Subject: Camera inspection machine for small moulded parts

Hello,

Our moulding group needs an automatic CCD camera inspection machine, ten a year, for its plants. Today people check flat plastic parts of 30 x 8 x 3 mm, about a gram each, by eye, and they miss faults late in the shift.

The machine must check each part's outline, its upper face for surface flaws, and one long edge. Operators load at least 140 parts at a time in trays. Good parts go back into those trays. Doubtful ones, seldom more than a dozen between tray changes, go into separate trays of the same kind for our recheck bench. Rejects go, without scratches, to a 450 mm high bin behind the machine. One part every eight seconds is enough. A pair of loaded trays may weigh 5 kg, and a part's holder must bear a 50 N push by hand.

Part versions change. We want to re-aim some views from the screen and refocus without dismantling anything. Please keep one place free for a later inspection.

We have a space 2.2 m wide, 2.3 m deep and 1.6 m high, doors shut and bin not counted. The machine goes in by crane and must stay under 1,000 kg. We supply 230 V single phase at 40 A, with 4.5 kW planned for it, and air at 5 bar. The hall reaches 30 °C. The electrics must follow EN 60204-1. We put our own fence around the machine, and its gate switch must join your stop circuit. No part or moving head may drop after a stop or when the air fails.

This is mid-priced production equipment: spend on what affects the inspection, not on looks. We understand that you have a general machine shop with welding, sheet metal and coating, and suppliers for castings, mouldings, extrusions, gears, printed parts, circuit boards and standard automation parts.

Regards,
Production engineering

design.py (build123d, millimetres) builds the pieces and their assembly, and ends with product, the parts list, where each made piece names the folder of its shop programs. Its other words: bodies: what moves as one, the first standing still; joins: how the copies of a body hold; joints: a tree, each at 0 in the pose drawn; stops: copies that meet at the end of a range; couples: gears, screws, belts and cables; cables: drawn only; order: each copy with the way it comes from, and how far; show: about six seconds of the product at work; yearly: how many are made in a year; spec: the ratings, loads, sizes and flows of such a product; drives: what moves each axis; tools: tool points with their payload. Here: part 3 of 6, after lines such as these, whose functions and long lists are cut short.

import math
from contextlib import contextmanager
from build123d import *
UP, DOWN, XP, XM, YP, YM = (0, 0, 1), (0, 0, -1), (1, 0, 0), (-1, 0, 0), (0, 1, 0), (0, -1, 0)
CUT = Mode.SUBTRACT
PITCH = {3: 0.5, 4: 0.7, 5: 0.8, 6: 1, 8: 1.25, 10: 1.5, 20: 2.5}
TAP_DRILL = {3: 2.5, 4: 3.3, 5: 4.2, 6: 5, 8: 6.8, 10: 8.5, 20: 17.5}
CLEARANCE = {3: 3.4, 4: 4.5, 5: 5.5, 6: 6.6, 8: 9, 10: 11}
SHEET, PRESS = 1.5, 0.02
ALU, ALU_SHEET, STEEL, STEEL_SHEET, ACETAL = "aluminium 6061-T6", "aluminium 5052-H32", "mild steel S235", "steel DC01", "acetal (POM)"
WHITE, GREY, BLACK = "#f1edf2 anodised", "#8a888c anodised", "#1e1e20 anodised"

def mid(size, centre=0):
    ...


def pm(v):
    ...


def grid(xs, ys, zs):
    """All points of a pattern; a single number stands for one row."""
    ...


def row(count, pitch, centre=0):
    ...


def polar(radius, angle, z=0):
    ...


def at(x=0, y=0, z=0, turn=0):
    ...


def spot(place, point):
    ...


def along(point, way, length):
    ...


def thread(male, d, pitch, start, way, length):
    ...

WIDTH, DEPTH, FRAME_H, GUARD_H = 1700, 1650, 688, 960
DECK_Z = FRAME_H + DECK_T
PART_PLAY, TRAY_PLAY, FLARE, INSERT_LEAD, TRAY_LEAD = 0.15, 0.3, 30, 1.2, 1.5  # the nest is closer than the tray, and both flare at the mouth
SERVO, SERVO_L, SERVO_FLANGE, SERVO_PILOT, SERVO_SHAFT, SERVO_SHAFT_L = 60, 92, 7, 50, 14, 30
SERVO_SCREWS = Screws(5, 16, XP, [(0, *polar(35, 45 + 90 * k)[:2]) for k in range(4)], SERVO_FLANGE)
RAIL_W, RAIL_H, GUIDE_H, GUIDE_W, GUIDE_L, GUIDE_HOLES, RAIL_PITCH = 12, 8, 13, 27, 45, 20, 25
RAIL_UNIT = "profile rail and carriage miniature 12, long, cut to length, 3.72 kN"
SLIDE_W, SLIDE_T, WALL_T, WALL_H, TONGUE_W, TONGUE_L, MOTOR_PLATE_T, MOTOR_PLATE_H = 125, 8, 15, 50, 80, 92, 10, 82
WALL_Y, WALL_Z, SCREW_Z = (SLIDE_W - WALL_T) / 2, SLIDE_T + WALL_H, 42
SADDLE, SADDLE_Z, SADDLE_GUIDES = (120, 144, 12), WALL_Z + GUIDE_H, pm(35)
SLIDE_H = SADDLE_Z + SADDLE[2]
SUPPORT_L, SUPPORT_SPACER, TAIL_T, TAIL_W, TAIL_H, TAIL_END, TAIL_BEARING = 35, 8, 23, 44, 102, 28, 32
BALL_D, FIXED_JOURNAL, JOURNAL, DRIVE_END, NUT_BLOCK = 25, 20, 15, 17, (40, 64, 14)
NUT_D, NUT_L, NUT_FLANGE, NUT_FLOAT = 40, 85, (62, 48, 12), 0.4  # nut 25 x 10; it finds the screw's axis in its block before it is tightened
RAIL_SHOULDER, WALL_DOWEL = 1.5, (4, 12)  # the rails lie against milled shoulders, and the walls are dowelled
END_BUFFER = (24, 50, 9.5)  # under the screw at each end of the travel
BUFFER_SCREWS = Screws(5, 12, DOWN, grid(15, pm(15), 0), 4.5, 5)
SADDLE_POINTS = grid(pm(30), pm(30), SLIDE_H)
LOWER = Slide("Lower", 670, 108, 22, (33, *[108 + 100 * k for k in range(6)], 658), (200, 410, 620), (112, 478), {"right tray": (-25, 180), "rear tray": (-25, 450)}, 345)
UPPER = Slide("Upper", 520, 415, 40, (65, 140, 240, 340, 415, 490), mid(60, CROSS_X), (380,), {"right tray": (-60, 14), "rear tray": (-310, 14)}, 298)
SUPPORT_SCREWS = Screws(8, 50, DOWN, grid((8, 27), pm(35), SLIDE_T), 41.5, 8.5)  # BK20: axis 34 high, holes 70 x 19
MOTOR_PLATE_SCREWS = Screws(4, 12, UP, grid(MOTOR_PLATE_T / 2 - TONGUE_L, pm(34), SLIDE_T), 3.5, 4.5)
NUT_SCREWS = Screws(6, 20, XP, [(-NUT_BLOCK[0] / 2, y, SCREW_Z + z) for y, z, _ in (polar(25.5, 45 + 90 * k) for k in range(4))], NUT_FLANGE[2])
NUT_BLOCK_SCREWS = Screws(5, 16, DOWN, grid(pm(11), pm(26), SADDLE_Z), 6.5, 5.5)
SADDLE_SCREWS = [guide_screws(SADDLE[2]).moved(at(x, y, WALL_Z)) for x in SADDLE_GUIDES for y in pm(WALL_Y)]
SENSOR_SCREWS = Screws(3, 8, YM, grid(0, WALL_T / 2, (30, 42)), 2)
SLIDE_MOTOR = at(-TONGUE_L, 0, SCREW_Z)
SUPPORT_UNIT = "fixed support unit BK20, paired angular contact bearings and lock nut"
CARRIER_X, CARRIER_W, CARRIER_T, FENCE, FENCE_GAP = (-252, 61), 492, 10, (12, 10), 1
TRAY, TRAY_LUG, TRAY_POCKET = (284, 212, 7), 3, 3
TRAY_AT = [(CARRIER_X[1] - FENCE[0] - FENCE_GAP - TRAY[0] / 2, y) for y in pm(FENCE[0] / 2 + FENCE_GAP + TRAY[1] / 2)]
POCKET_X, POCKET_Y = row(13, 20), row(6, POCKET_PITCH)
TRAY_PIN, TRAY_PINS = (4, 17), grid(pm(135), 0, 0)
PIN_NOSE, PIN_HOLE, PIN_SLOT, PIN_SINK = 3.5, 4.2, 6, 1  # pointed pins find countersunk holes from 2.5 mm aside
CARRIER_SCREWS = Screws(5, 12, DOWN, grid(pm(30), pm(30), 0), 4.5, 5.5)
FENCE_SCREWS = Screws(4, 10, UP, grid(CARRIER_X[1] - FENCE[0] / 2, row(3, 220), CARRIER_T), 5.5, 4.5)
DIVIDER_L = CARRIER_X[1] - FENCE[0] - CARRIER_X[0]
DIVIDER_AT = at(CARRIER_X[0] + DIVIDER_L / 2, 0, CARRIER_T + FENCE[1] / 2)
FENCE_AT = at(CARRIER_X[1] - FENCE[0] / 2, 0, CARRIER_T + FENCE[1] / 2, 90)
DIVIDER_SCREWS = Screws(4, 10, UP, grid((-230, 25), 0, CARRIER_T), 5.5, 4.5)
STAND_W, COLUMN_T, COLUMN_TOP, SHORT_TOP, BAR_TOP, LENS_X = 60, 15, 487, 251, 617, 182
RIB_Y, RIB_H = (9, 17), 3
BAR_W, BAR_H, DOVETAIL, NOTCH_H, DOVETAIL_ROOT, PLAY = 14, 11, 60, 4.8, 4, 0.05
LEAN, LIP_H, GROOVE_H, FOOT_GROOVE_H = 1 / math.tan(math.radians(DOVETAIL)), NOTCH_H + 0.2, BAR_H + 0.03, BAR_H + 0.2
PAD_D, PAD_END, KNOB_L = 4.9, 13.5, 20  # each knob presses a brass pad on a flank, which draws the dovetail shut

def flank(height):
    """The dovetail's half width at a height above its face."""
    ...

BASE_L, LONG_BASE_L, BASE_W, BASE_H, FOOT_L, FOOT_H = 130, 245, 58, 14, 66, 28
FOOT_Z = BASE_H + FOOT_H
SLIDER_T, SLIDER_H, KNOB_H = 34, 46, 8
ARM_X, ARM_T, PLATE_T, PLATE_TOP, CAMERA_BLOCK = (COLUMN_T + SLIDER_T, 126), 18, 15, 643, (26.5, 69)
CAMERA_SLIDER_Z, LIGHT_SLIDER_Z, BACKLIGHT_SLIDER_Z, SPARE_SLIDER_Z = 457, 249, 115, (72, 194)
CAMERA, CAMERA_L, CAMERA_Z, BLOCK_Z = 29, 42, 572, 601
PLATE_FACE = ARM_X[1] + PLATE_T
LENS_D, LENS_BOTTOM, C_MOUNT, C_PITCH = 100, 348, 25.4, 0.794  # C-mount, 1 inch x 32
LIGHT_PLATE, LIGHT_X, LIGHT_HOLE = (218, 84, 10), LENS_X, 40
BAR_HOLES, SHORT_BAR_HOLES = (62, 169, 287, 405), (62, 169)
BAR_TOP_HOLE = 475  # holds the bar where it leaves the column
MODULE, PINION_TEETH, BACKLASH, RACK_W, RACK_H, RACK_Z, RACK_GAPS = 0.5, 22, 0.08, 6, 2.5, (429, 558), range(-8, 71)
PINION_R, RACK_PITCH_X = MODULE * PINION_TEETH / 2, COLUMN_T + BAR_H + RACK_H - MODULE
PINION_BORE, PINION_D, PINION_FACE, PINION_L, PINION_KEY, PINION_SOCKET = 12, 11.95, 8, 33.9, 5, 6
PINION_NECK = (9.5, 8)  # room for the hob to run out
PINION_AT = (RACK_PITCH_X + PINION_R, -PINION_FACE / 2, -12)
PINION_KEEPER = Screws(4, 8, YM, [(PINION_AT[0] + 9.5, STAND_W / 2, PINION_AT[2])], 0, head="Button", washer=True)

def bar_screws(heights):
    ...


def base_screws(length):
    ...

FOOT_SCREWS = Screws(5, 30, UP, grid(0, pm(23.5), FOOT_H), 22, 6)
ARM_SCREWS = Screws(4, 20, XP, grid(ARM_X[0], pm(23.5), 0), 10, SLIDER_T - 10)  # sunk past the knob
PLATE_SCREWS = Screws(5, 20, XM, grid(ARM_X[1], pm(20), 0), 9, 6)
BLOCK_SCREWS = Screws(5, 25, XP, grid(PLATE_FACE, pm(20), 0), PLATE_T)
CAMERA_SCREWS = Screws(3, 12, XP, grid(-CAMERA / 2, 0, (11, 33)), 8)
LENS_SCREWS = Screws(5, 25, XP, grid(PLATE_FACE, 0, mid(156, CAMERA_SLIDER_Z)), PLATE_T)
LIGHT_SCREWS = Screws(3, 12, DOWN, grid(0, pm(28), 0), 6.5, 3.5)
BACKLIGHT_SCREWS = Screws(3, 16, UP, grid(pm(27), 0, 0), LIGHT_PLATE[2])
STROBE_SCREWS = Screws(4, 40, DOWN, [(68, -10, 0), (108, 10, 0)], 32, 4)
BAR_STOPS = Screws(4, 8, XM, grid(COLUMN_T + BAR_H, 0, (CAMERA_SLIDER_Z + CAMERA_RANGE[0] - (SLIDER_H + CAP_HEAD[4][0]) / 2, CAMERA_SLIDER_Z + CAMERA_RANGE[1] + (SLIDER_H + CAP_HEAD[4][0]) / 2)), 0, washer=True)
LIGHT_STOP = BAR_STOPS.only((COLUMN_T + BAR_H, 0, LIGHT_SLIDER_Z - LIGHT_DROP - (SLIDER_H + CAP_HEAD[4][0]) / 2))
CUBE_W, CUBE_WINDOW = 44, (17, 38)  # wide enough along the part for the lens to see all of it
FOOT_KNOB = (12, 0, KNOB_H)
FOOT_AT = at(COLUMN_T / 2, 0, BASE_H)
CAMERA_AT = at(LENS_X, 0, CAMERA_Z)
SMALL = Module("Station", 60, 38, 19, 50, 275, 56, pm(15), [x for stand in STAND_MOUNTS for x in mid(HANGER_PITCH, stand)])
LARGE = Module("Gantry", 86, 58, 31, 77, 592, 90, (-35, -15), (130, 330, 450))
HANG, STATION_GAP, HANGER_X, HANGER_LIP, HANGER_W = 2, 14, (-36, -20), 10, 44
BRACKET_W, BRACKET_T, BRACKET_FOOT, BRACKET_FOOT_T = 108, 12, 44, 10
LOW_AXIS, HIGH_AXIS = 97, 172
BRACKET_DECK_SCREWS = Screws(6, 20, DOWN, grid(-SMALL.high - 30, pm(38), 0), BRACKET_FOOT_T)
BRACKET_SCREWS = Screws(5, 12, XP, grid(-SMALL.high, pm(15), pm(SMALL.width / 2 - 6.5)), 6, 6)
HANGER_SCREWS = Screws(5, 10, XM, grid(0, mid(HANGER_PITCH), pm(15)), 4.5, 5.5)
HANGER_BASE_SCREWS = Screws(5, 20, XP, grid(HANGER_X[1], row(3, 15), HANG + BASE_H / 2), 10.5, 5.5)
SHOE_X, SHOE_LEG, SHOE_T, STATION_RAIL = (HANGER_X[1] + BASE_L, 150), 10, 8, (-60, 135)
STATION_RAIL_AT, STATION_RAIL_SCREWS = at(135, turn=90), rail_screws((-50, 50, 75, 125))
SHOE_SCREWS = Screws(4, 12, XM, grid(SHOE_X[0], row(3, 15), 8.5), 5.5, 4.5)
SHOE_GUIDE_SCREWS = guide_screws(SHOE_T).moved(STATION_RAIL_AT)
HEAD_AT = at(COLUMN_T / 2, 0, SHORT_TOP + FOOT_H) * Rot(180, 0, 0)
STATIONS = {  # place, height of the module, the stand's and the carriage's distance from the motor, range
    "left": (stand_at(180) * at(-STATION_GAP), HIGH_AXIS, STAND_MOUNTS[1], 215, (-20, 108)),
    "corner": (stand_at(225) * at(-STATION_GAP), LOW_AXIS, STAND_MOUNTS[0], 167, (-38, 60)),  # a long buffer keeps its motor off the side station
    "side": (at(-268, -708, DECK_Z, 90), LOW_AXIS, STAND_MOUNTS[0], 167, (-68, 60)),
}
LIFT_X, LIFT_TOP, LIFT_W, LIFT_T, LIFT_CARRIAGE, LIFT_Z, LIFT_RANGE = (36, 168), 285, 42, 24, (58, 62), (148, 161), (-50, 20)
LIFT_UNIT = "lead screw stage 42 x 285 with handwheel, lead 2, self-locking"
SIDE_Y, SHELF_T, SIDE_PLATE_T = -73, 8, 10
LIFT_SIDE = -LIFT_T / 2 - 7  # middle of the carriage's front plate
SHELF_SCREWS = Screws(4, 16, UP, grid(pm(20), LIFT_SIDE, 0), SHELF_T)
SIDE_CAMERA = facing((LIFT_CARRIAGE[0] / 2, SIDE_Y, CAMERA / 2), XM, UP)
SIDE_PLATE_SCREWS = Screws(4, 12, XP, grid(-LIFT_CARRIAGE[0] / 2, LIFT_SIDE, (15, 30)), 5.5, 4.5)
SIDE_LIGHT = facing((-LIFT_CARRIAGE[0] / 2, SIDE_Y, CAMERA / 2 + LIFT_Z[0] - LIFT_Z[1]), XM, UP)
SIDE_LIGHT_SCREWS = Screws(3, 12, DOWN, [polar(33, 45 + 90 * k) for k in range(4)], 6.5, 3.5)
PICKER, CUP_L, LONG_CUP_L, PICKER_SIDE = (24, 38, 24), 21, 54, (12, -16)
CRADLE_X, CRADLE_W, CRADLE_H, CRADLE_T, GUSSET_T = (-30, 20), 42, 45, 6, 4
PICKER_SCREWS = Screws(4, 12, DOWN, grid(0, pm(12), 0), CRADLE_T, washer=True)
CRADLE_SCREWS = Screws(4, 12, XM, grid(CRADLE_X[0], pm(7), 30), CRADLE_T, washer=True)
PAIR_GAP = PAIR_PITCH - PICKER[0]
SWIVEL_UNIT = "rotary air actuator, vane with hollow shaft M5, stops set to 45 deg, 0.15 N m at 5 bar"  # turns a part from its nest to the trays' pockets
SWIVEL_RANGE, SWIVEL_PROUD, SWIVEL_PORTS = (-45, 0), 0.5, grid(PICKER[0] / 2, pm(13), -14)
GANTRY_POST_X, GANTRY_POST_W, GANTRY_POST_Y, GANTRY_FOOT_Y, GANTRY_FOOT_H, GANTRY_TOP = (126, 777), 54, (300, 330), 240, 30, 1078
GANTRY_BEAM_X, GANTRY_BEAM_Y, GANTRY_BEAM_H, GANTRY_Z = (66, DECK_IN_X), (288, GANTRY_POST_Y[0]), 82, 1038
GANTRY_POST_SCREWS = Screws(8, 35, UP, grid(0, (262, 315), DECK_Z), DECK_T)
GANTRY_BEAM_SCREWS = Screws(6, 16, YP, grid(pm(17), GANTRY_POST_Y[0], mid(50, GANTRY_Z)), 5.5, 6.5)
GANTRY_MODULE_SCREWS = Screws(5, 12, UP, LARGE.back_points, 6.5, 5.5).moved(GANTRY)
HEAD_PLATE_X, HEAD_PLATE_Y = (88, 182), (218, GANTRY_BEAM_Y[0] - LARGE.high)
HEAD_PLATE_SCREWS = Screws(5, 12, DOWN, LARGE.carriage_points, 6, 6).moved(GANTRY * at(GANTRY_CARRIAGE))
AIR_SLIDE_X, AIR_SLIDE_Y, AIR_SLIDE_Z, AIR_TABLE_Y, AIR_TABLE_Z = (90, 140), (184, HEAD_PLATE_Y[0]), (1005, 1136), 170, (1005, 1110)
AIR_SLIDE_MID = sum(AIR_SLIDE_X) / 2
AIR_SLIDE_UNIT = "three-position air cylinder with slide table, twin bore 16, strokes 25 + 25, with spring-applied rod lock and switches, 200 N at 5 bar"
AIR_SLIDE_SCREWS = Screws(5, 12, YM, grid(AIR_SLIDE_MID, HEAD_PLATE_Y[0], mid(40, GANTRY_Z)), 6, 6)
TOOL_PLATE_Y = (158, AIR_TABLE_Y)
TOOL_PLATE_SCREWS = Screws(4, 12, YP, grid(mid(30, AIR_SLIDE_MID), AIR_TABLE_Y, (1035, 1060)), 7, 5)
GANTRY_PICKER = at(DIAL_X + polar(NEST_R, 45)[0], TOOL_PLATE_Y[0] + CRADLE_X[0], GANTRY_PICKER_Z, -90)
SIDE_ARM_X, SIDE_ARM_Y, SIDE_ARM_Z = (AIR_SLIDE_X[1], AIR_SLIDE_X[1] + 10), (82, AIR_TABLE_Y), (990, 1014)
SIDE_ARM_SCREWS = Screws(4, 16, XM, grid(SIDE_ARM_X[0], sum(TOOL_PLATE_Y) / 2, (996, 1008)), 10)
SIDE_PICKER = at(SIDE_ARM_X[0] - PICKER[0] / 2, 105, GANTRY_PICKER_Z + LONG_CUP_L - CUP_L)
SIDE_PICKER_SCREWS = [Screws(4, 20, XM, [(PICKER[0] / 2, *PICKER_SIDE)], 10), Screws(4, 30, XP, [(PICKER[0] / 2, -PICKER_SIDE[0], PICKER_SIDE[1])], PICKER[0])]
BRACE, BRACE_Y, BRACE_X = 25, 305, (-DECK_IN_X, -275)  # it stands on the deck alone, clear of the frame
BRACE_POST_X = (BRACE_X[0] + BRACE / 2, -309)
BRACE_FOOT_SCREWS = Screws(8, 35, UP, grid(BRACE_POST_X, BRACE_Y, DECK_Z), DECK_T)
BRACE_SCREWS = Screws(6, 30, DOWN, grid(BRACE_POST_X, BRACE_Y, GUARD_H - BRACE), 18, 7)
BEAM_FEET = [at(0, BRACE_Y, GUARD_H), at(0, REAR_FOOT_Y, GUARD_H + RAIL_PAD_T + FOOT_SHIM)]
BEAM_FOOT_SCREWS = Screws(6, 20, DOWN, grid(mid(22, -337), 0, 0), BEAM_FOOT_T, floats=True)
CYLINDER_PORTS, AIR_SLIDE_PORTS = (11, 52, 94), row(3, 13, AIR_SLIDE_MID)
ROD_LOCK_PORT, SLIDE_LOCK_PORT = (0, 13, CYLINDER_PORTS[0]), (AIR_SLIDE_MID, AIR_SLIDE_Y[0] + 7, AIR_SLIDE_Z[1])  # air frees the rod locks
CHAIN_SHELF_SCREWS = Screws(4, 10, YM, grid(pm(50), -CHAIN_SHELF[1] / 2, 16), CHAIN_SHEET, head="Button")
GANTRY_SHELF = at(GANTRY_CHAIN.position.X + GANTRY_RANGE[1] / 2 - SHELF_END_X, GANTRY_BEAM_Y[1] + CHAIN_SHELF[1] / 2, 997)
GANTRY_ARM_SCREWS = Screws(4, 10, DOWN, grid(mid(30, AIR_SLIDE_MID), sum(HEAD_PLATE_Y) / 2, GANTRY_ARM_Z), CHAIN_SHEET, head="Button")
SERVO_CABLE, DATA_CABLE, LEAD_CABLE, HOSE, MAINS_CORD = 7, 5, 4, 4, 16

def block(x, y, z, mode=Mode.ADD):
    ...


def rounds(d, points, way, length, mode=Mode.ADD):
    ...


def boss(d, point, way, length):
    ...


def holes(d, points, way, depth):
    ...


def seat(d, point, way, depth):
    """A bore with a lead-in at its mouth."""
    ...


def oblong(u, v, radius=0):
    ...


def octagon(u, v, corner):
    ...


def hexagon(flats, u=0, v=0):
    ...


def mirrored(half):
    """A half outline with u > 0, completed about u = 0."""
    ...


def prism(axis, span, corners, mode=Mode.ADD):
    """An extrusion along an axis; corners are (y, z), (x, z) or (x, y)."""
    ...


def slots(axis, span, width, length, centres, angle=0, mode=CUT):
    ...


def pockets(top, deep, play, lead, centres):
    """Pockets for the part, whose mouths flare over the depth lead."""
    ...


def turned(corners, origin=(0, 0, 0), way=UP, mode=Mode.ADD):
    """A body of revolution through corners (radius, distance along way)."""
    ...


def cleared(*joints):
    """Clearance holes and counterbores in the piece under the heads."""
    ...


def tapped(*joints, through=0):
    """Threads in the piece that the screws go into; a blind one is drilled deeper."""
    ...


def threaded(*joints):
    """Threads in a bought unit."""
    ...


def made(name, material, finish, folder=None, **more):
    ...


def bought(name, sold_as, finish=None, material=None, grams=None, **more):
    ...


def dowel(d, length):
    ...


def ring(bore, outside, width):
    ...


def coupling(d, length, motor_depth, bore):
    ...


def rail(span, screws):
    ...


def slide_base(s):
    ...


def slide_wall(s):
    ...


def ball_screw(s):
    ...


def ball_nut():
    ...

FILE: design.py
@made("Upper base", ALU, WHITE)
def make_upper_base():
    return slide_base(UPPER)


@made("Lower wall", ALU, "#cfc6d2 anodised")
def make_lower_wall():
    return slide_wall(LOWER)


@made("Upper wall", ALU, "#cfc6d2 anodised")
def make_upper_wall():
    return slide_wall(UPPER)


@bought("Wall dowel", "ISO2338 4x12")
def make_wall_dowel():
    return dowel(*WALL_DOWEL)


@bought("End buffer", "stop block 24 x 50 x 9.5 with a 6 mm urethane face", "black plastic", "steel, faced with PU", 60)
def make_end_buffer():
    with BuildPart() as part:
        prism("Z", (0, END_BUFFER[2]), oblong((0, END_BUFFER[0]), mid(END_BUFFER[1]), 2))
        cleared(BUFFER_SCREWS)
    return part.part


LOCK_THREAD = thread(True, FIXED_JOURNAL, 1, (-24, 0, 0), XP, 15)


@bought("Lower ball screw", LOWER.unit, "blackened steel", "bearing steel", 2400, threads=[LOCK_THREAD])
def make_lower_ball_screw():
    return ball_screw(LOWER)


@bought("Upper ball screw", UPPER.unit, "blackened steel", "bearing steel", 1850, threads=[LOCK_THREAD])
def make_upper_ball_screw():
    return ball_screw(UPPER)


@bought("Lower ball nut", LOWER.unit, "grey steel", "bearing steel", 500)
def make_lower_ball_nut():
    return ball_nut()


@bought("Upper ball nut", UPPER.unit, "grey steel", "bearing steel", 500)
def make_upper_ball_nut():
    return ball_nut()


@bought("Fixed support", SUPPORT_UNIT, "#b9c2dc paint", "steel", 950)
def make_fixed_support():
    with BuildPart() as part:
        prism("X", (0, SUPPORT_L), mirrored([(44, SLIDE_T), (44, 58), (26, 58), (26, 65), (23, 68)]))
        prism("X", (-8, 0), octagon(mid(50), mid(50, SCREW_Z), 4))  # bearing cover
        turned([(0, -8), (14.03, -8), (14.03, 5), (21.03, 5), (21.03, 29), (14.03, 29), (14.03, SUPPORT_L), (0, SUPPORT_L)], (0, 0, SCREW_Z), XP, CUT)
        holes(6, grid(-8, pm(18), mid(36, SCREW_Z)), XP, 2)
        holes(CLEARANCE[8], SUPPORT_SCREWS.points, UP, SUPPORT_SCREWS.grip)
        holes(14, [along(p, UP, SUPPORT_SCREWS.grip) for p in SUPPORT_SCREWS.points], UP, SUPPORT_SCREWS.sunk)
    return part.part


@bought("Fixed support bearings", SUPPORT_UNIT, "ground steel", "bearing steel", 230, threads=[thread(False, FIXED_JOURNAL, 1, (-21, 0, 0), XP, 11)])
def make_fixed_support_bearings():
    end = SUPPORT_L + SUPPORT_SPACER
    with BuildPart() as part:
        turned([(0, -10), (14, -10), (14, 5.03), (21, 5.03), (21, 28.97), (14, 28.97), (14, end), (0, end)], way=XP)
        prism("X", (-21, -10), octagon(mid(30), mid(30), 3))  # lock nut
        holes(FIXED_JOURNAL, [(-21, 0, 0)], XP, end + 21)
    return part.part


@made("Tail block", ALU, "#b9c2dc anodised")
def make_tail_block():
    with BuildPart() as part:
        prism("X", (0, TAIL_T), mirrored([(TAIL_W / 2, SLIDE_T), (TAIL_W / 2, TAIL_H - 8), (TAIL_W / 2 - 8, TAIL_H)]))
        seat(TAIL_BEARING - PRESS, (0, 0, SCREW_Z), XP, TAIL_T)  # seat of a 6002 bearing
        tapped(LOWER.tail_screws.moved(at(-LOWER.tail)))
    return part.part


@bought("Tail bearing outer", "BEARING 6002")
def make_tail_bearing_outer():
    return ring(20.5, TAIL_BEARING, 9)


@bought("Tail bearing inner", "BEARING 6002")
def make_tail_bearing_inner():
    return ring(JOURNAL, 20.4, 9)


@bought("Tail circlip", "shaft circlip DIN 471 15 x 1", "blackened steel", "spring steel", 1, flexible=True)
def make_tail_circlip():
    with BuildPart() as part:
        turned(oblong((7.15, 9.3), (0, 1)))
        block((0, 10), mid(3), (0, 1), CUT)
    return part.part


@made("Motor plate", ALU, WHITE)
def make_motor_plate():
    with BuildPart() as part:
        prism("X", (-TONGUE_L, MOTOR_PLATE_T - TONGUE_L), mirrored([(TONGUE_W / 2, SLIDE_T), (TONGUE_W / 2, MOTOR_PLATE_H - 6), (TONGUE_W / 2 - 6, MOTOR_PLATE_H)]))
        seat(SERVO_PILOT, (-TONGUE_L, 0, SCREW_Z), XP, MOTOR_PLATE_T)  # pilot of a 60 mm servo
        tapped(SERVO_SCREWS.moved(SLIDE_MOTOR), through=MOTOR_PLATE_T)
        tapped(MOTOR_PLATE_SCREWS)
    return part.part


@made("Nut block", ALU, WHITE)
def make_nut_block():
    with BuildPart() as part:
        block(mid(NUT_BLOCK[0]), mid(NUT_BLOCK[1]), (NUT_BLOCK[2], SADDLE_Z))
        seat(NUT_D + NUT_FLOAT, (-NUT_BLOCK[0] / 2, 0, SCREW_Z), XP, NUT_BLOCK[0])
        tapped(NUT_SCREWS, NUT_BLOCK_SCREWS)
    return part.part


@made("Saddle", ALU, WHITE)
def make_saddle():
    with BuildPart() as part:
        block(mid(SADDLE[0]), mid(SADDLE[1]), (SADDLE_Z, SLIDE_H))
        cleared(NUT_BLOCK_SCREWS, *SADDLE_SCREWS)
        holes(5, SADDLE_POINTS, DOWN, SADDLE[2])
    return part.part


@bought("Saddle sensor", "inductive sensor on its bracket, range 4 on any metal, 24 V PNP", "black plastic", "PBT", 20)
def make_saddle_sensor():
    face, out = WALL_T / 2, SADDLE[1] / 2 - WALL_Y + 1.5  # 1.5 from the saddle's edge
    with BuildPart() as part:
        prism("X", mid(20), [(face, 24), (face + 2, 24), (face + 2, 50), (out + 6, 50), (out + 6, SLIDE_H - 1), (out, SLIDE_H - 1), (out, 52), (face, 52)])
        block(mid(8), (out, out + 6), (56, 68), CUT)
        cleared(SENSOR_SCREWS)
    return part.part


@made("Carrier", ALU, WHITE)
def make_carrier():
    with BuildPart() as part:
        block(CARRIER_X, mid(CARRIER_W), (0, CARRIER_T))
        cleared(CARRIER_SCREWS, FENCE_SCREWS, DIVIDER_SCREWS)
        holes(TRAY_PIN[0] - PRESS, [(x + p[0], y, 0) for x, y in TRAY_AT for p in TRAY_PINS], UP, CARRIER_T)
    return part.part


def fence(length, screws):
    with BuildPart() as part:
        block(mid(length), mid(FENCE[0]), mid(FENCE[1]))
        tapped(screws, through=FENCE[1])
    return part.part


@made("Carrier fence", ALU, WHITE)
def make_carrier_fence():
    return fence(CARRIER_W, FENCE_SCREWS.seen_from(FENCE_AT))


@made("Carrier divider", ALU, WHITE)
def make_carrier_divider():
    return fence(DIVIDER_L, DIVIDER_SCREWS.seen_from(DIVIDER_AT))


@bought("Tray pin", "locating pin 4 m6 x 17, bullet nose, hardened", "ground steel", "steel", 1.5)
def make_tray_pin():
    r, length = TRAY_PIN[0] / 2, TRAY_PIN[1]
    with BuildPart() as part:
        turned([(0, 0), (r - 0.4, 0), (r, 0.4), (r, length - PIN_NOSE), (0.5, length), (0, length)])
    return part.part

@made("Tray", ACETAL, "#77777a plastic")
def make_tray():
    x, y, top = TRAY[0] / 2, TRAY[1] / 2, TRAY[2]
    with BuildPart() as part:
        prism("Z", (0, top + TRAY_LUG), oblong(pm(x), pm(y), 12))
        prism("Z", (top, top + TRAY_LUG), oblong(pm(x - 5), pm(y - 5), 7), CUT)  # what stays of the rim stacks the trays
        for u in pm(70):
            block(mid(90, u), pm(y), (top, top + TRAY_LUG), CUT)
        block(pm(x), pm(y - 28), (top, top + TRAY_LUG), CUT)
        holes(PIN_HOLE, TRAY_PINS[:1], UP, top)
        slots("Z", (0, top), PIN_HOLE, PIN_SLOT, [TRAY_PINS[1][:2]])  # lets the acetal grow
        chamfer(part.faces().sort_by(Axis.Z)[0].edges().filter_by(lambda e: abs(e.center().Y) < PIN_HOLE and abs(abs(e.center().X) - TRAY_PINS[1][0]) < PIN_HOLE), PIN_SINK)
        holes(7, grid(POCKET_X, [v + d for v in POCKET_Y for d in pm(8)], 0), UP, top)
        pockets(top, TRAY_POCKET, TRAY_PLAY, TRAY_LEAD, [(u, v) for u in POCKET_X for v in POCKET_Y])
    return part.part


def guide_cut(axis, span, face, floor, flip=False):
    """The dovetail groove and the two rib grooves of a slider or foot, from its face."""
    mouth = BAR_W / 2 + 0.3
    groove = mirrored([(mouth, face), (mouth, face + LIP_H), (flank(LIP_H) + PLAY, face + LIP_H), (flank(floor) + PLAY, face + floor)])
    for corners in (groove, *[oblong((s * (RIB_Y[0] - 0.5), s * (RIB_Y[1] + 0.5)), (face, face + RIB_H + 0.3)) for s in pm(1)]):
        prism(axis, span, [c[::-1] for c in corners] if flip else corners, CUT)


def knob_hole(point):
    """M6 for the knob, and beyond it the plain bore of its pad."""
    side = along(point, YM, STAND_W / 2)
    holes(6, [side], YP, STAND_W / 2 - PAD_END + 2.5)
    holes(TAP_DRILL[6], [side], YP, STAND_W / 2)


def dovetail(face):
    edge, notch = BAR_W / 2, face + NOTCH_H
    return mirrored([(edge, face), (edge, notch), (DOVETAIL_ROOT, notch), (edge, notch + (edge - DOVETAIL_ROOT) / LEAN), (edge, face + BAR_H)])


def stand_base(length):
    with BuildPart() as part:
        block((0, length), mid(BASE_W), (0, BASE_H))
        prism("X", (0, length), dovetail(BASE_H))
        for side in pm(1):
            block((0, length), (side * (RIB_Y[1] - 2.5), side * RIB_Y[1]), (BASE_H, BASE_H + RIB_H))
        cleared(base_screws(length))
        holes(6.5, [(x, 0, 0) for x, _, _ in base_screws(length).points[::2]], UP, 2)  # spot faces along its middle
        tapped(HANGER_BASE_SCREWS.moved(at(-HANGER_X[1], 0, -HANG)), *[SHOE_SCREWS.moved(at(-HANGER_X[1], 0, -HANG))] * (length == BASE_L))
    return part.part


@made("Stand base", ALU, WHITE)
def make_stand_base():
    return stand_base(BASE_L)


@made("Long base", ALU, WHITE)
def make_long_base():
    return stand_base(LONG_BASE_L)


@made("White foot", ALU, WHITE, "stand_foot")
@made("Stand foot", ALU, "#b3b070 anodised")
def make_stand_foot():
    with BuildPart() as part:
        block(mid(FOOT_L), mid(STAND_W), (0, FOOT_H))
        guide_cut("X", mid(FOOT_L), 0, FOOT_GROOVE_H)
        knob_hole(FOOT_KNOB)
        holes(5.5, grid(pm(25), pm(18), FOOT_H), DOWN, 5)  # spare holes in its top
        cleared(FOOT_SCREWS)
    return part.part


def column(top, heights, headed):
    with BuildPart() as part:
        block((0, COLUMN_T), mid(STAND_W), (FOOT_Z, top))
        for side in pm(1):
            block((COLUMN_T, COLUMN_T + RIB_H), (side * RIB_Y[0], side * RIB_Y[1]), (FOOT_Z, top))
        cleared(bar_screws(heights))
        tapped(FOOT_SCREWS.moved(FOOT_AT))
        if headed:
            tapped(FOOT_SCREWS.moved(HEAD_AT))
        else:
            holes(3.4, grid(COLUMN_T / 3, STAND_W / 2, (264, 378)), YM, 6)  # spare holes in its edge
    return part.part


def guide_bar(top, heights):
    prism("Z", (FOOT_Z, top), [c[::-1] for c in dovetail(COLUMN_T)])
    tapped(bar_screws(heights), through=BAR_H)


@made("Column", ALU, "#7f97b8 anodised")
def make_column():
    return column(COLUMN_TOP, (*BAR_HOLES, BAR_TOP_HOLE), False)


@made("Short column", ALU, "#7f97b8 anodised")
def make_short_column():
    return column(SHORT_TOP, SHORT_BAR_HOLES, True)


@made("Guide bar", "steel C45", "blackened steel")
def make_guide_bar(teeth=True):
    face, pitch, slope = COLUMN_T + BAR_H, math.pi * MODULE, math.tan(math.radians(20))
    with BuildPart() as part:
        guide_bar(BAR_TOP, BAR_HOLES)
        block((face, face + RACK_H), mid(RACK_W), RACK_Z)
        tapped(BAR_STOPS, LIGHT_STOP, through=BAR_H)
        tapped(bar_screws(BAR_TOP_HOLE))
        if teeth:
            with BuildSketch(Plane.XZ):
                with Locations(*[(RACK_PITCH_X, CAMERA_SLIDER_Z + PINION_AT[2] + k * pitch) for k in RACK_GAPS]):
                    Polygon(*[(x, side * (pitch / 4 + x * slope)) for x, side in ((-1.25 * MODULE, -1), (1.2 * MODULE, -1), (1.2 * MODULE, 1), (-1.25 * MODULE, 1))], align=None)
            extrude(amount=RACK_W, both=True, mode=CUT)
    return part.part


@made("Short bar", ALU, BLACK)
def make_short_bar():
    with BuildPart() as part:
        guide_bar(SHORT_TOP, SHORT_BAR_HOLES)
    return part.part


def slider():
    block((COLUMN_T + 0.1, ARM_X[0]), mid(STAND_W), mid(SLIDER_H))
    guide_cut("Z", mid(SLIDER_H), COLUMN_T, GROOVE_H, True)
    block((COLUMN_T, COLUMN_T + BAR_H + RACK_H + 0.3), mid(RACK_W + 1), mid(SLIDER_H), CUT)  # passes over the rack
    knob_hole((COLUMN_T + KNOB_H, 0, 0))
    holes(2.5, grid(COLUMN_T + 5, STAND_W / 2, row(3, 15)), YM, 4)  # spare holes in its side and face
    holes(6.5, grid(ARM_X[0], pm(15), pm(16)), XM, 2)
    cleared(ARM_SCREWS)


@made("Light slider", ALU, WHITE)
def make_light_slider():
    with BuildPart() as part:
        slider()
    return part.part


@made("Camera slider", ALU, "#b3b070 anodised")
def make_camera_slider():
    with BuildPart() as part:
        slider()
        holes(PINION_BORE, [along(PINION_AT, YM, 0.6)], YP, STAND_W)
        tapped(PINION_KEEPER)
    return part.part


@made("Focus pinion", "brass C360", "brass")
def make_focus_pinion(teeth=True):
    angle, root, tip = math.radians(20), PINION_R - 1.25 * MODULE, PINION_D / 2 + 0.1
    base = PINION_R * math.cos(angle)
    involute = lambda a: math.tan(a) - a
    half_gap = lambda r: math.degrees((math.pi * MODULE / 2 + BACKLASH) / (2 * PINION_R) - involute(angle) + involute(math.acos(min(base / r, 1))))
    with BuildPart() as part:
        boss(PINION_D, (0, 0, 0), UP, PINION_L)
        turned([(0, 0), (PINION_KEY / 2 + 0.05, 0), (PINION_KEY / 2 + 0.05, PINION_SOCKET + 3), (0, PINION_SOCKET + 3.9)], (0, 0, PINION_L), DOWN, CUT)
        prism("Z", (PINION_L - PINION_SOCKET, PINION_L), hexagon(PINION_KEY), CUT)
        turned(oblong((PINION_NECK[0] / 2, PINION_D), (PINION_FACE, PINION_FACE + PINION_NECK[1])), mode=CUT)
        if teeth:
            with BuildSketch(mode=Mode.PRIVATE) as gap:
                with BuildLine():
                    sides = [[polar(r, side * half_gap(r))[:2] for r in (root, base, PINION_R, tip)] for side in pm(1)]
                    for points in sides:
                        Line(*points[:2])
                        ThreePointArc(*points[1:])
                    for k in (0, -1):
                        Line(sides[0][k], sides[1][k])
                make_face()
            with BuildSketch():
                with PolarLocations(0, PINION_TEETH, 180 / PINION_TEETH):
                    add(gap.sketch)
            extrude(amount=PINION_FACE, mode=CUT)
    return part.part


@made("Clamp pad", "brass C360", "brass")
def make_clamp_pad():
    length = PAD_END - flank(KNOB_H)
    with BuildPart() as part:
        boss(PAD_D, (0, 0, -PAD_D), UP, length + PAD_D)
        prism("Y", pm(PAD_D), [(-PAD_D, -PAD_D), (PAD_D, -PAD_D), (PAD_D, PAD_D * LEAN), (-PAD_D, -PAD_D * LEAN)], CUT)
    return part.part


KNOB_THREAD = [thread(True, 6, 1, (0, 0, 0), UP, KNOB_L)]


@bought("White knob", "knurled knob 32, M6 x 20", "white plastic", "steel and PA6", 21, threads=KNOB_THREAD)
@bought("Lock knob", "knurled knob 32, M6 x 20", "#d9803f plastic", "steel and PA6", 21, threads=KNOB_THREAD)
def make_lock_knob():
    with BuildPart() as part:
        turned([(0, 0), (2.6, 0), (3, 0.4), *[(r, KNOB_L + z) for r, z in ((3, 0), (10, 0), (10, 8), (15, 8), (16, 9), (16, 18), (15, 19), (1.5, 19), (0, 17.5))]])
    return part.part


@made("Camera arm", ALU, "#d2d062 anodised")
def make_camera_arm():
    with BuildPart() as part:
        block(ARM_X, mid(STAND_W), mid(ARM_T))
        tapped(ARM_SCREWS, PLATE_SCREWS)
    return part.part


def camera_plate(sides):
    top = PLATE_TOP - CAMERA_SLIDER_Z
    span = (ARM_X[1], PLATE_FACE)
    with BuildPart() as part:
        block(span, mid(STAND_W), (-top if len(sides) > 1 else -ARM_T / 2, top))
        for side in sides:
            slots("X", span, CLEARANCE[5], 112, [(y, side * 116) for y in pm(20)], 90)
            slots("X", span, CLEARANCE[5], 116, [(0, side * 102)], 90)
        cleared(PLATE_SCREWS)
    return part.part


@made("Camera plate", ALU, "#3f8088 anodised")
def make_camera_plate():
    return camera_plate([1])


@made("Long camera plate", ALU, "#3f8088 anodised")
def make_long_camera_plate():
    return camera_plate([1, -1])


@made("Camera block", ALU, "#b857b8 anodised")
def make_camera_block():
    screws = CAMERA_SCREWS.moved(at(LENS_X, 0, CAMERA_Z - BLOCK_Z))
    screws.sunk = CAMERA_BLOCK[0] - screws.grip
    with BuildPart() as part:
        block((PLATE_FACE, PLATE_FACE + CAMERA_BLOCK[0]), mid(STAND_W), mid(CAMERA_BLOCK[1]))
        tapped(BLOCK_SCREWS)
        holes(3.4, [(PLATE_FACE + CAMERA_BLOCK[0], y, z) for y, z in ((-21, -10), (21, -10), (0, 22))], XM, 5)  # for other cameras
        cleared(screws)
    return part.part


@bought("Camera", "GigE CCD camera 29 x 29 x 42, C-mount, power over Ethernet 3 W", "#38383a paint", "zinc", 90, threads=[*CAMERA_SCREWS.threads(), thread(False, C_MOUNT, C_PITCH, (0, 0, 0), UP, 5)])
def make_camera():
    with BuildPart() as part:
        prism("Z", (0, CAMERA_L), octagon(mid(CAMERA), mid(CAMERA), 1.5))
        holes(C_MOUNT, [(0, 0, 0)], UP, 5)
        holes(12, [(0, 0, 0)], UP, 17.5)  # down to the sensor
        boss(9, (-7, 7, CAMERA_L), UP, 6)  # trigger socket
        block((-2, 11), (-11, 3), (CAMERA_L - 8, CAMERA_L), CUT)  # RJ45 socket
        threaded(CAMERA_SCREWS)
    return part.part


@bought("Prism cube", "coaxial LED light with beam splitter 29 x 44 x 42, window 17 x 38, 24 V 2 W", "#38383a paint", "aluminium and glass", 90, threads=CAMERA_SCREWS.threads())
def make_prism_cube():
    with BuildPart() as part:  # the splitter's glass is left out
        prism("Z", (0, CAMERA_L), octagon(mid(CAMERA), mid(CUBE_W), 1.5))
        prism("Z", (0, CAMERA_L), oblong(mid(CUBE_WINDOW[0]), mid(CUBE_WINDOW[1]), 2), CUT)
        threaded(CAMERA_SCREWS)
    return part.part


LENS_THREAD = thread(True, C_MOUNT, C_PITCH, (0, 0, 0), UP, 4)
LENS_L, LENS_R = CAMERA_Z - LENS_BOTTOM, LENS_D / 2


def lens_rings(*rings):
    for radius, z in rings:
        turned(oblong((radius - 0.8, radius + 1), mid(1.5, z)), mode=CUT)


@bought("Tapered lens", "telecentric lens 100 x 224, C-mount", "#1b1b1d paint", "aluminium and glass", 1500, threads=[LENS_THREAD])
def make_tapered_lens():
    with BuildPart() as part:
        turned([(0, 4), (C_MOUNT / 2, 4), (C_MOUNT / 2, 0), (14, 0), (14, -10), (17.5, -12), (17.5, -28), (16.5, -29), (16.5, -68), (LENS_R, -164, 25), (LENS_R, 1 - LENS_L), (LENS_R - 1, -LENS_L), (44, -LENS_L), (44, 6 - LENS_L), (0, 3 - LENS_L)])
        lens_rings((17.5, -20), (16.5, -45), (LENS_R, -176), (LENS_R, -211))
    return part.part


@bought("Waisted lens", "double telecentric lens 100 x 224 with mounting flat, C-mount", "#1b1b1d paint", "aluminium and glass", 2200, threads=[LENS_THREAD, *LENS_SCREWS.seen_from(CAMERA_AT).threads()])
def make_waisted_lens():
    with BuildPart() as part:
        turned([(0, 4), (C_MOUNT / 2, 4), (C_MOUNT / 2, 0), (14, 0), (14, -13), (LENS_R - 1, -13), (LENS_R, -14), (LENS_R, -62, 20), (34, -116, 12), (LENS_R, -168, 20), (LENS_R, 1 - LENS_L), (LENS_R - 1, -LENS_L), (44, -LENS_L), (44, 6 - LENS_L), (0, 3 - LENS_L)])
        lens_rings((LENS_R, -27), (LENS_R, -55), (LENS_R, -176), (LENS_R, -211))
        block((-LENS_R - 1, PLATE_FACE - LENS_X), mid(LENS_D), (-LENS_L, 0), CUT)
        threaded(LENS_SCREWS.seen_from(CAMERA_AT))
    return part.part


@made("Light plate", ALU, WHITE)
def make_light_plate():
    end, half, t = LIGHT_PLATE[0], LIGHT_PLATE[1] / 2, LIGHT_PLATE[2]
    side = [(ARM_X[0], STAND_W / 2), (ARM_X[0] + 16, half), (end - 3, half), (end, half - 3)]
    with BuildPart() as part:
        prism("Z", mid(t), [*side, *[(x, -y) for x, y in side[::-1]]])
        holes(LIGHT_HOLE, [(LIGHT_X, 0, t / 2)], DOWN, t)
        cleared(LIGHT_SCREWS.moved(at(LIGHT_X, 0, -t / 2)), BACKLIGHT_SCREWS.moved(at(LIGHT_X, 0, t / 2)))
        holes(3.4, [(LIGHT_X + x, y, t / 2) for x, y in [*[polar(29, a)[:2] for a in (65, 115, 150, 210, 245, 295)], (-40, 10), (-40, -10), (-65, 30), (-65, -30)]], DOWN, t)  # for other lights
        holes(4, [along(p, UP, t / 2) for s in (STROBE_SCREWS, STROBE_SCREWS.moved(Rot(180, 0, 0))) for p in s.points], DOWN, t)
        tapped(ARM_SCREWS)
    return part.part


def ring_light(outside, bore, high, screws):
    with BuildPart() as part:
        turned([(bore / 2, 0), (outside / 2, 0), (outside / 2, 1 - high), (outside / 2 - 1, -high), (outside / 2 - 3, -high), (bore / 2, -high / 2)])
        threaded(screws)
    return part.part


@bought("Ring light", "LED ring light 70 / 40, red, 24 V 3 W", "#b40a0a paint", "aluminium", 110, threads=LIGHT_SCREWS.threads())
def make_ring_light():
    return ring_light(70, LIGHT_HOLE, 18, LIGHT_SCREWS)


@bought("Backlight", "LED backlight 66 x 60, 24 V 3 W", "white plastic", "aluminium and acrylic", 130, threads=BACKLIGHT_SCREWS.threads())
def make_backlight():
    with BuildPart() as part:  # under the dial
        block(mid(66), mid(60), (0, 16))
        block(mid(48), mid(48), (15, 16), CUT)
        threaded(BACKLIGHT_SCREWS)
    return part.part


@bought("Strobe driver", "LED strobe driver 24 V 2 A", "white plastic", "aluminium", 120)
def make_strobe_driver():
    with BuildPart() as part:
        block((52, 122), mid(40), (0, 36))
        boss(6, (58, 8, 36), UP, 22)  # cable outlet
        cleared(STROBE_SCREWS)
    return part.part


def module_body(m):
    half, box = m.width / 2, max(21, m.axis - 4)
    axis = (0, 0, m.axis)
    with BuildPart() as part:
        prism("X", (m.coupler, m.length), mirrored([(half, 0), (half, m.high - 14), (half - 8, m.high - 14), (half - 8, 7)]))
        for span in ((m.coupler, m.coupler + 8), (m.length - 10, m.length)):  # bearing blocks
            prism("X", span, octagon(pm(half), (0, m.high - 2), 2))
        block((m.coupler, m.length), pm(half - 14), (m.high - 3.5, m.high - 2))  # cover strip
        block((0, m.coupler), pm(half), mid(2 * box, m.axis))
        prism("X", (0, 10), octagon(pm(half), mid(SERVO, m.axis), 1.5))
        block((10, m.coupler - 6), pm(half), mid(2 * box - 10, m.axis), CUT)  # windows round the coupling
        prism("Z", mid(2 * box, m.axis), oblong((10, m.coupler - 6), pm(half - 10), 4), CUT)
        holes(SERVO_PILOT, [axis], XP, 10)
        holes(32, [axis], XP, m.coupler - 2)
        holes(8.06, [axis], XP, m.length)
        holes(5, SERVO_SCREWS.moved(at(z=m.axis)).points, XP, 10)
        holes(5, m.back_points, UP, 6)
        for side in pm(1):  # grooves for the switches
            block((m.coupler + 8, m.length - 10), (side * (half - 2), side * half), mid(3, m.high / 3), CUT)
    return part.part


def module_screw(m):
    with BuildPart() as part:
        turned([(0, 33), (4, 33), (4, m.coupler + 8.05), (6, m.coupler + 8.05), (6, m.length - 10.05), (4, m.length - 10.05), (4, m.length - 3), (0, m.length - 3)], way=XP)
    return part.part


def module_carriage(m):
    half, shoulder = m.width / 2, m.high - 13.9
    with BuildPart() as part:
        prism("X", mid(m.carriage), mirrored([(half - 8.05, 7.05), (half - 8.05, shoulder), (half, shoulder), (half, m.high), (half - 13, m.high), (half - 13, m.high - 5)]))
        holes(12.1, [(-m.carriage / 2, 0, m.axis)], XP, m.carriage)
        holes(5, m.carriage_points, DOWN, 9)
    return part.part


def module_threads(m):
    return [*SERVO_SCREWS.moved(at(z=m.axis)).threads(10), *[thread(False, 5, PITCH[5], p, UP, 6) for p in m.back_points]]


def carriage_threads(m):
    return [thread(False, 5, PITCH[5], p, DOWN, 9) for p in m.carriage_points]


@bought("Station module", SMALL.unit, "#6c686e paint", "steel", 1700, threads=module_threads(SMALL))
def make_station_module():
    return module_body(SMALL)


@bought("Station screw", SMALL.unit, "bright steel", "bearing steel", 190)
def make_station_screw():
    return module_screw(SMALL)


@bought("Station carriage", SMALL.unit, "#bdbdbd paint", "steel", 450, threads=carriage_threads(SMALL))
def make_station_carriage():
    return module_carriage(SMALL)


@bought("Station stop", SMALL.unit, "black plastic", "PU", 8)
def make_station_stop():
    *_, carriage_x, span = STATIONS["corner"]
    start = carriage_x - span[0] + SMALL.carriage / 2
    with BuildPart() as part:  # a long buffer round the screw, under the cover strip
        turned(oblong((6.3, 10), (start, SMALL.length - 10)), (0, 0, SMALL.axis), XP)
    return part.part


@bought("Gantry module", LARGE.unit, "#f1edf2 paint", "steel", 6200, threads=module_threads(LARGE))
def make_gantry_module():
    return module_body(LARGE)


@bought("Gantry screw", LARGE.unit, "bright steel", "bearing steel", 470)
def make_gantry_screw():
    return module_screw(LARGE)


@bought("Gantry carriage", LARGE.unit, "#9a9a9c paint", "steel", 1300, threads=carriage_threads(LARGE))
def make_gantry_carriage():
    return module_carriage(LARGE)


@bought("Module coupling", "clamp coupling 30 x 31, bores 14 and 8, 4 N m", "aluminium", "aluminium", 50)
def make_module_coupling():
    return coupling(30, 31, 18, 8)


def station_bracket(axis):
    face = -SMALL.high
    with BuildPart() as part:
        prism("X", (face - BRACKET_T, face), mirrored([(BRACKET_W / 2, 0), (BRACKET_W / 2, axis + 33, 8)]))
        prism("Z", (0, BRACKET_FOOT_T), [(face, -BRACKET_W / 2), (face, BRACKET_W / 2), (face - BRACKET_FOOT, BRACKET_W / 2, 8), (face - BRACKET_FOOT, -BRACKET_W / 2, 8)])
        cleared(BRACKET_DECK_SCREWS, BRACKET_SCREWS.moved(at(z=axis)))
    return part.part


@made("Corner bracket", ALU, WHITE, "station_bracket")
@made("Station bracket", ALU, "#a552a5 anodised")
def make_station_bracket():
    return station_bracket(LOW_AXIS)


@made("Tall bracket", ALU, WHITE)
def make_tall_bracket():
    return station_bracket(HIGH_AXIS)


def hanger(axis):
    under, top, belly = axis - SMALL.width / 2 - 6, axis + 24, HANG + FOOT_Z + 2
    with BuildPart() as part:  # joins module and base
        prism("Y", mid(HANGER_W), [(HANGER_X[0], HANG), (HANGER_X[1], HANG), (HANGER_X[1], belly, 5.5), (HANGER_LIP, belly), (HANGER_LIP, top), (0, top), (0, under, 5.5), (HANGER_X[0], under)])
        cleared(HANGER_BASE_SCREWS, HANGER_SCREWS.moved(at(z=axis)))
    return part.part


@made("Hanger", ALU, WHITE)
def make_hanger():
    return hanger(LOW_AXIS)


@made("Tall hanger", ALU, WHITE)
def make_tall_hanger():
    return hanger(HIGH_AXIS)


@made("Stand shoe", ALU, WHITE)
def make_stand_shoe():
    (back, front), top = SHOE_X, GUIDE_H + SHOE_T
    with BuildPart() as part:
        prism("Y", mid(HANGER_W), [(back, HANG), (back + SHOE_LEG, HANG), (back + SHOE_LEG, GUIDE_H), (front, GUIDE_H), (front, top), (back, top)])
        cleared(SHOE_SCREWS, SHOE_GUIDE_SCREWS)
    return part.part


@bought("Station rail", RAIL_UNIT, "ground steel", "bearing steel", 125)
def make_station_rail():
    return rail(STATION_RAIL, STATION_RAIL_SCREWS)


@bought("Lift stage", LIFT_UNIT, "#f1edf2 paint", "aluminium", 560, threads=FOOT_SCREWS.moved(at(z=-FOOT_H)).threads())
def make_lift_stage():
    top = LIFT_TOP - 18
    with BuildPart() as part:
        block(mid(LIFT_W), mid(STAND_W), (0, 12))
        block(mid(LIFT_W), mid(LIFT_T), (12, top))
        block(mid(18), (-LIFT_T / 2, 6), (24, top - 14), CUT)
        for side in pm(1):
            block((side * 18, side * LIFT_W / 2), mid(5), (12, top - 14), CUT)
        holes(6.06, [(0, -3, top)], DOWN, top - 16)
        threaded(FOOT_SCREWS.moved(at(z=-FOOT_H)))
    return part.part


@bought("Lift handwheel", LIFT_UNIT, "#f1edf2 paint", "steel", 150)
def make_lift_handwheel():
    top = LIFT_TOP - 18
    with BuildPart() as part:
        turned([(0, 17), (3, 17), (3, 24.05), (4, 24.05), (4, top - 14.05), (3, top - 14.05), (3, top + 0.05), (20, top + 0.05), (20, top + 8), (27, top + 8), (27, LIFT_TOP - 1), (26, LIFT_TOP), (1.5, LIFT_TOP), (0, LIFT_TOP - 1)])
    return part.part


@bought("Lift carriage", LIFT_UNIT, "#f1edf2 paint", "aluminium", 190, threads=[*SHELF_SCREWS.threads(), *SIDE_PLATE_SCREWS.threads()])
def make_lift_carriage():
    w, h = LIFT_CARRIAGE
    with BuildPart() as part:
        block(mid(w), (-LIFT_T / 2 - 14, 6), (0, h))
        block(mid(LIFT_W + 0.1), (-LIFT_T / 2 - 0.05, 6), (0, h), CUT)
        for side in pm(1):
            block((side * 18.05, side * w / 2), mid(4.9), (0, h))
        block(mid(16), (-LIFT_T / 2 - 1, 4), mid(24, h / 2))  # nut
        holes(8.1, [(0, -3, 0)], UP, h)
        holes(3.4, [*grid(pm(12), -LIFT_T / 2 - 14, (8, h - 8)), (0, -LIFT_T / 2 - 14, h / 2)], YP, 3)
        holes(3.4, grid(row(3, 18), LIFT_SIDE, h), DOWN, 3)
        threaded(SHELF_SCREWS, SIDE_PLATE_SCREWS)
    return part.part


@made("Camera shelf", ALU, WHITE)
def make_camera_shelf():
    with BuildPart() as part:
        block(mid(LIFT_CARRIAGE[0]), (-118, -LIFT_T / 2 - 1), (-SHELF_T, 0))
        cleared(SHELF_SCREWS, CAMERA_SCREWS.moved(SIDE_CAMERA))
    return part.part


@bought("Side lens", "machine vision lens 25 mm, C-mount", "#1b1b1d paint", "aluminium and glass", 70, threads=[LENS_THREAD])
def make_side_lens():
    with BuildPart() as part:
        turned([(0, 4), (C_MOUNT / 2, 4), (C_MOUNT / 2, 0), (14, 0), (14, -12), (16, -12), (16, -24), (15, -24), (15, -32), (16, -32), (16, -52), (13, -52), (13, -48), (0, -47)])
    return part.part


@made("Side light plate", ALU, WHITE)
def make_side_light_plate():
    face = -LIFT_CARRIAGE[0] / 2
    with BuildPart() as part:
        prism("X", (face - SIDE_PLATE_T, face), octagon((-110, 145), (-50, 38), 4))
        holes(7, grid(face, -6, (-24, 16)), XM, SIDE_PLATE_T)  # spare holes
        holes(44, [spot(SIDE_LIGHT, (0, 0, 0))], XM, SIDE_PLATE_T)
        cleared(SIDE_PLATE_SCREWS, SIDE_LIGHT_SCREWS.moved(SIDE_LIGHT))
    return part.part


@bought("Side light", "LED ring light 90 / 40, red, 24 V 5 W", "#b40a0a paint", "aluminium", 180, threads=SIDE_LIGHT_SCREWS.threads())
def make_side_light():
    return ring_light(90, 40, 22, SIDE_LIGHT_SCREWS)


@made("Picker block", ALU, "#d06c2e anodised")
def make_picker_block():
    y, z = PICKER_SIDE
    with BuildPart() as part:
        block(mid(PICKER[0]), mid(PICKER[1]), (-PICKER[2], 0))
        holes(5, [(0, 0, 0)], DOWN, PICKER[2])  # M5 for fitting and cup
        tapped(PICKER_SCREWS)
        holes(4, [(PICKER[0] / 2, y, z)], XM, PICKER[0])
        holes(CLEARANCE[4], [(PICKER[0] / 2, -y, z)], XM, PICKER[0])
        for side in pm(1):
            holes(7, [(0, side * PICKER[1] / 2, -PICKER[2] / 2)], (0, -side, 0), 2)  # blind side ports
    return part.part


@bought("Swivel case", SWIVEL_UNIT, "#d06c2e paint", "aluminium", 55, threads=PICKER_SCREWS.threads())
def make_swivel_case():
    with BuildPart() as part:
        block(mid(PICKER[0]), mid(PICKER[1]), (SWIVEL_PROUD - PICKER[2], 0))
        holes(8.06, [(0, 0, 0)], DOWN, PICKER[2])
        holes(18, [(0, 0, -9)], DOWN, 10)  # vane chamber
        holes(HOSE, SWIVEL_PORTS, XM, 3)
        threaded(PICKER_SCREWS)
    return part.part


@bought("Swivel shaft", SWIVEL_UNIT, "ground steel", "steel", 20, threads=[thread(False, 5, PITCH[5], (0, 0, SWIVEL_PROUD), DOWN, PICKER[2] + SWIVEL_PROUD)])
def make_swivel_shaft():
    with BuildPart() as part:
        turned([(2.5, SWIVEL_PROUD), (4, SWIVEL_PROUD), (4, -9.05), (8.9, -9.05), (8.9, -18.95), (4, -18.95), (4, -PICKER[2]), (2.5, -PICKER[2])])
    return part.part


@made("Picker cradle", ALU, GREY)
def make_picker_cradle():
    back, front = CRADLE_X
    with BuildPart() as part:
        prism("Y", mid(CRADLE_W), [(back, 0), (front, 0), (front, CRADLE_T), (back + CRADLE_T, CRADLE_H), (back, CRADLE_H)])
        prism("Z", (CRADLE_T, CRADLE_H), oblong((back + CRADLE_T, front + 10), mid(CRADLE_W - 2 * GUSSET_T), 5.5), CUT)
        holes(13, [(0, 0, 0)], UP, CRADLE_T)
        cleared(PICKER_SCREWS, CRADLE_SCREWS)
    return part.part


def suction_cup(length):
    with BuildPart() as part:  # as pressed onto a part; free, it is 2 longer
        turned([(1, 5), (2.5, 5), (2.5, 0), (5, 0), (5, -5), (3, -5), (3, 9 - length), (4, 7 - length), (2.2, 5 - length), (3.8, 3 - length), (2.2, 1.5 - length), (3.5, -length), (2.8, -length), (1, 1.5 - length)])
    return part.part


CUP_THREAD = [thread(True, 5, 0.8, (0, 0, 0), UP, 5)]


@bought("Suction cup", "bellows suction cup 7 on a sprung stem, stroke 6, M5", "black rubber", "rubber NBR and brass", 5, threads=CUP_THREAD)
def make_suction_cup():
    return suction_cup(CUP_L)


@bought("Long suction cup", "bellows suction cup 7 on a long sprung stem, stroke 10, M5", "black rubber", "rubber NBR and brass", 11, threads=CUP_THREAD)
def make_long_suction_cup():
    return suction_cup(LONG_CUP_L)


@bought("Vacuum fitting", "push-in fitting M5, tube 4", "black plastic", "brass and PBT", 4, threads=[thread(True, 5, 0.8, (0, 0, 0), DOWN, 4)])
def make_vacuum_fitting():
    with BuildPart() as part:
        turned([(1, -4), (2.5, -4), (2.5, 0), (5, 0), (5, 13), (3.5, 13), (3.5, 15), (4.5, 15), (4.5, 16), (2.05, 16), (2.05, 4), (1, 4)])
    return part.part


@bought("Picker spacer", "spacer sleeve 7 x 4.3 x 42", "blackened steel", "steel", 8)
def make_picker_spacer():
    return ring(4.3, 7, PAIR_GAP)  # carries the twin picker


@made("Gantry post", ALU, WHITE)
def make_gantry_post():
    front, back = GANTRY_POST_Y
    with BuildPart() as part:
        prism("X", mid(GANTRY_POST_W), [(GANTRY_FOOT_Y, 0), (back, 0), (back, GANTRY_TOP - DECK_Z), (front, GANTRY_TOP - DECK_Z), (front, GANTRY_FOOT_H, 6.5), (GANTRY_FOOT_Y, GANTRY_FOOT_H)])
        tapped(*[s.moved(at(z=-DECK_Z)) for s in (GANTRY_POST_SCREWS, GANTRY_BEAM_SCREWS)])
    return part.part


GANTRY_LEVEL = at(z=GANTRY_Z)


@made("Gantry beam", ALU, WHITE)
def make_gantry_beam():
    with BuildPart() as part:
        block(GANTRY_BEAM_X, GANTRY_BEAM_Y, (GANTRY_TOP - GANTRY_BEAM_H - GANTRY_Z, GANTRY_TOP - GANTRY_Z))
        cleared(*[s.seen_from(GANTRY_LEVEL) for s in (GANTRY_MODULE_SCREWS, *[GANTRY_BEAM_SCREWS.moved(at(x)) for x in GANTRY_POST_X])])
        tapped(CHAIN_SHELF_SCREWS.moved(GANTRY_SHELF).seen_from(GANTRY_LEVEL), through=GANTRY_BEAM_Y[1] - GANTRY_BEAM_Y[0])
    return part.part


@made("Head plate", ALU, "#d8d6da anodised")
def make_head_plate():
    with BuildPart() as part:
        block(HEAD_PLATE_X, HEAD_PLATE_Y, mid(LARGE.width + 2, GANTRY_Z))
        cleared(HEAD_PLATE_SCREWS, AIR_SLIDE_SCREWS)
        tapped(GANTRY_ARM_SCREWS)
    return part.part

@bought("Air slide", AIR_SLIDE_UNIT, "#f1edf2 paint", "aluminium", 480, threads=AIR_SLIDE_SCREWS.threads())
def make_air_slide():
    front = AIR_SLIDE_Y[0]
    with BuildPart() as part:
        block(AIR_SLIDE_X, AIR_SLIDE_Y, AIR_SLIDE_Z)
        prism("Z", AIR_SLIDE_Z, [(AIR_SLIDE_MID + u, v) for u, v in mirrored([(6, front), (9, front - 7)])])  # guide
        holes(10.06, grid(mid(26, AIR_SLIDE_MID), front + 14, AIR_SLIDE_Z[0]), UP, 110)
        for x in AIR_SLIDE_X:  # switch grooves
            for y in (front + 9, front + 23):
                block(mid(6, x), mid(4, y), AIR_SLIDE_Z, CUT)
        for x in row(3, 14, AIR_SLIDE_MID):
            block(mid(4, x), mid(4, AIR_SLIDE_Y[1]), (GANTRY_Z + 46, AIR_SLIDE_Z[1]), CUT)
        rounds(9, grid(AIR_SLIDE_PORTS, front + 18, AIR_SLIDE_Z[1]), UP, 10)  # speed valves
        boss(8, SLIDE_LOCK_PORT, UP, 10)
        threaded(AIR_SLIDE_SCREWS)
    return part.part


@bought("Air slide table", AIR_SLIDE_UNIT, "#9a6aa0 paint", "aluminium and steel", 290, threads=TOOL_PLATE_SCREWS.threads())
def make_air_slide_table():
    front, low = AIR_SLIDE_Y[0], AIR_TABLE_Z[0]
    with BuildPart() as part:
        block(AIR_SLIDE_X, (AIR_TABLE_Y, front - 0.05), AIR_TABLE_Z)
        prism("Z", AIR_TABLE_Z, [(AIR_SLIDE_MID + u, v) for u, v in mirrored([(6.06, front), (9.08, front - 7.05)])], CUT)
        block(AIR_SLIDE_X, (AIR_TABLE_Y, front + 24), (low - 8, low))
        rounds(10, grid(mid(26, AIR_SLIDE_MID), front + 14, low), UP, 105)  # piston rods
        threaded(TOOL_PLATE_SCREWS)
    return part.part


@made("Tool plate", ALU, GREY)
def make_tool_plate():
    left, right = AIR_SLIDE_X
    with BuildPart() as part:
        prism("Y", TOOL_PLATE_Y, [(18, SIDE_ARM_Z[0]), (right, SIDE_ARM_Z[0]), (right, 1075), (left, 1075), (left, 1030, 6.5), (18, 1030)])
        cleared(TOOL_PLATE_SCREWS)
        tapped(CRADLE_SCREWS.moved(GANTRY_PICKER), through=TOOL_PLATE_Y[1] - TOOL_PLATE_Y[0])
        tapped(SIDE_ARM_SCREWS)
    return part.part


@made("Side arm", ALU, WHITE)
def make_side_arm():
    with BuildPart() as part:
        block(SIDE_ARM_X, SIDE_ARM_Y, SIDE_ARM_Z)
        cleared(SIDE_ARM_SCREWS, SIDE_PICKER_SCREWS[0].moved(SIDE_PICKER))
        tapped(SIDE_PICKER_SCREWS[1].moved(SIDE_PICKER), through=SIDE_ARM_X[1] - SIDE_ARM_X[0])
    return part.part


@made("Brace post", ALU, GREY)
def make_brace_post():
    place = at(BRACE_POST_X[0], BRACE_Y, DECK_Z)
    with BuildPart() as part:
        block(mid(BRACE), mid(BRACE), (0, GUARD_H - BRACE - DECK_Z))
        for s in (BRACE_FOOT_SCREWS, BRACE_SCREWS):
            tapped(s.only(s.points[0]).seen_from(place))
    return part.part


@made("Brace", ALU, GREY)
def make_brace():
    with BuildPart() as part:
        block(BRACE_X, mid(BRACE, BRACE_Y), (GUARD_H - BRACE, GUARD_H))
        cleared(BRACE_SCREWS)
        tapped(BEAM_FOOT_SCREWS.moved(BEAM_FEET[0]))
    return part.part
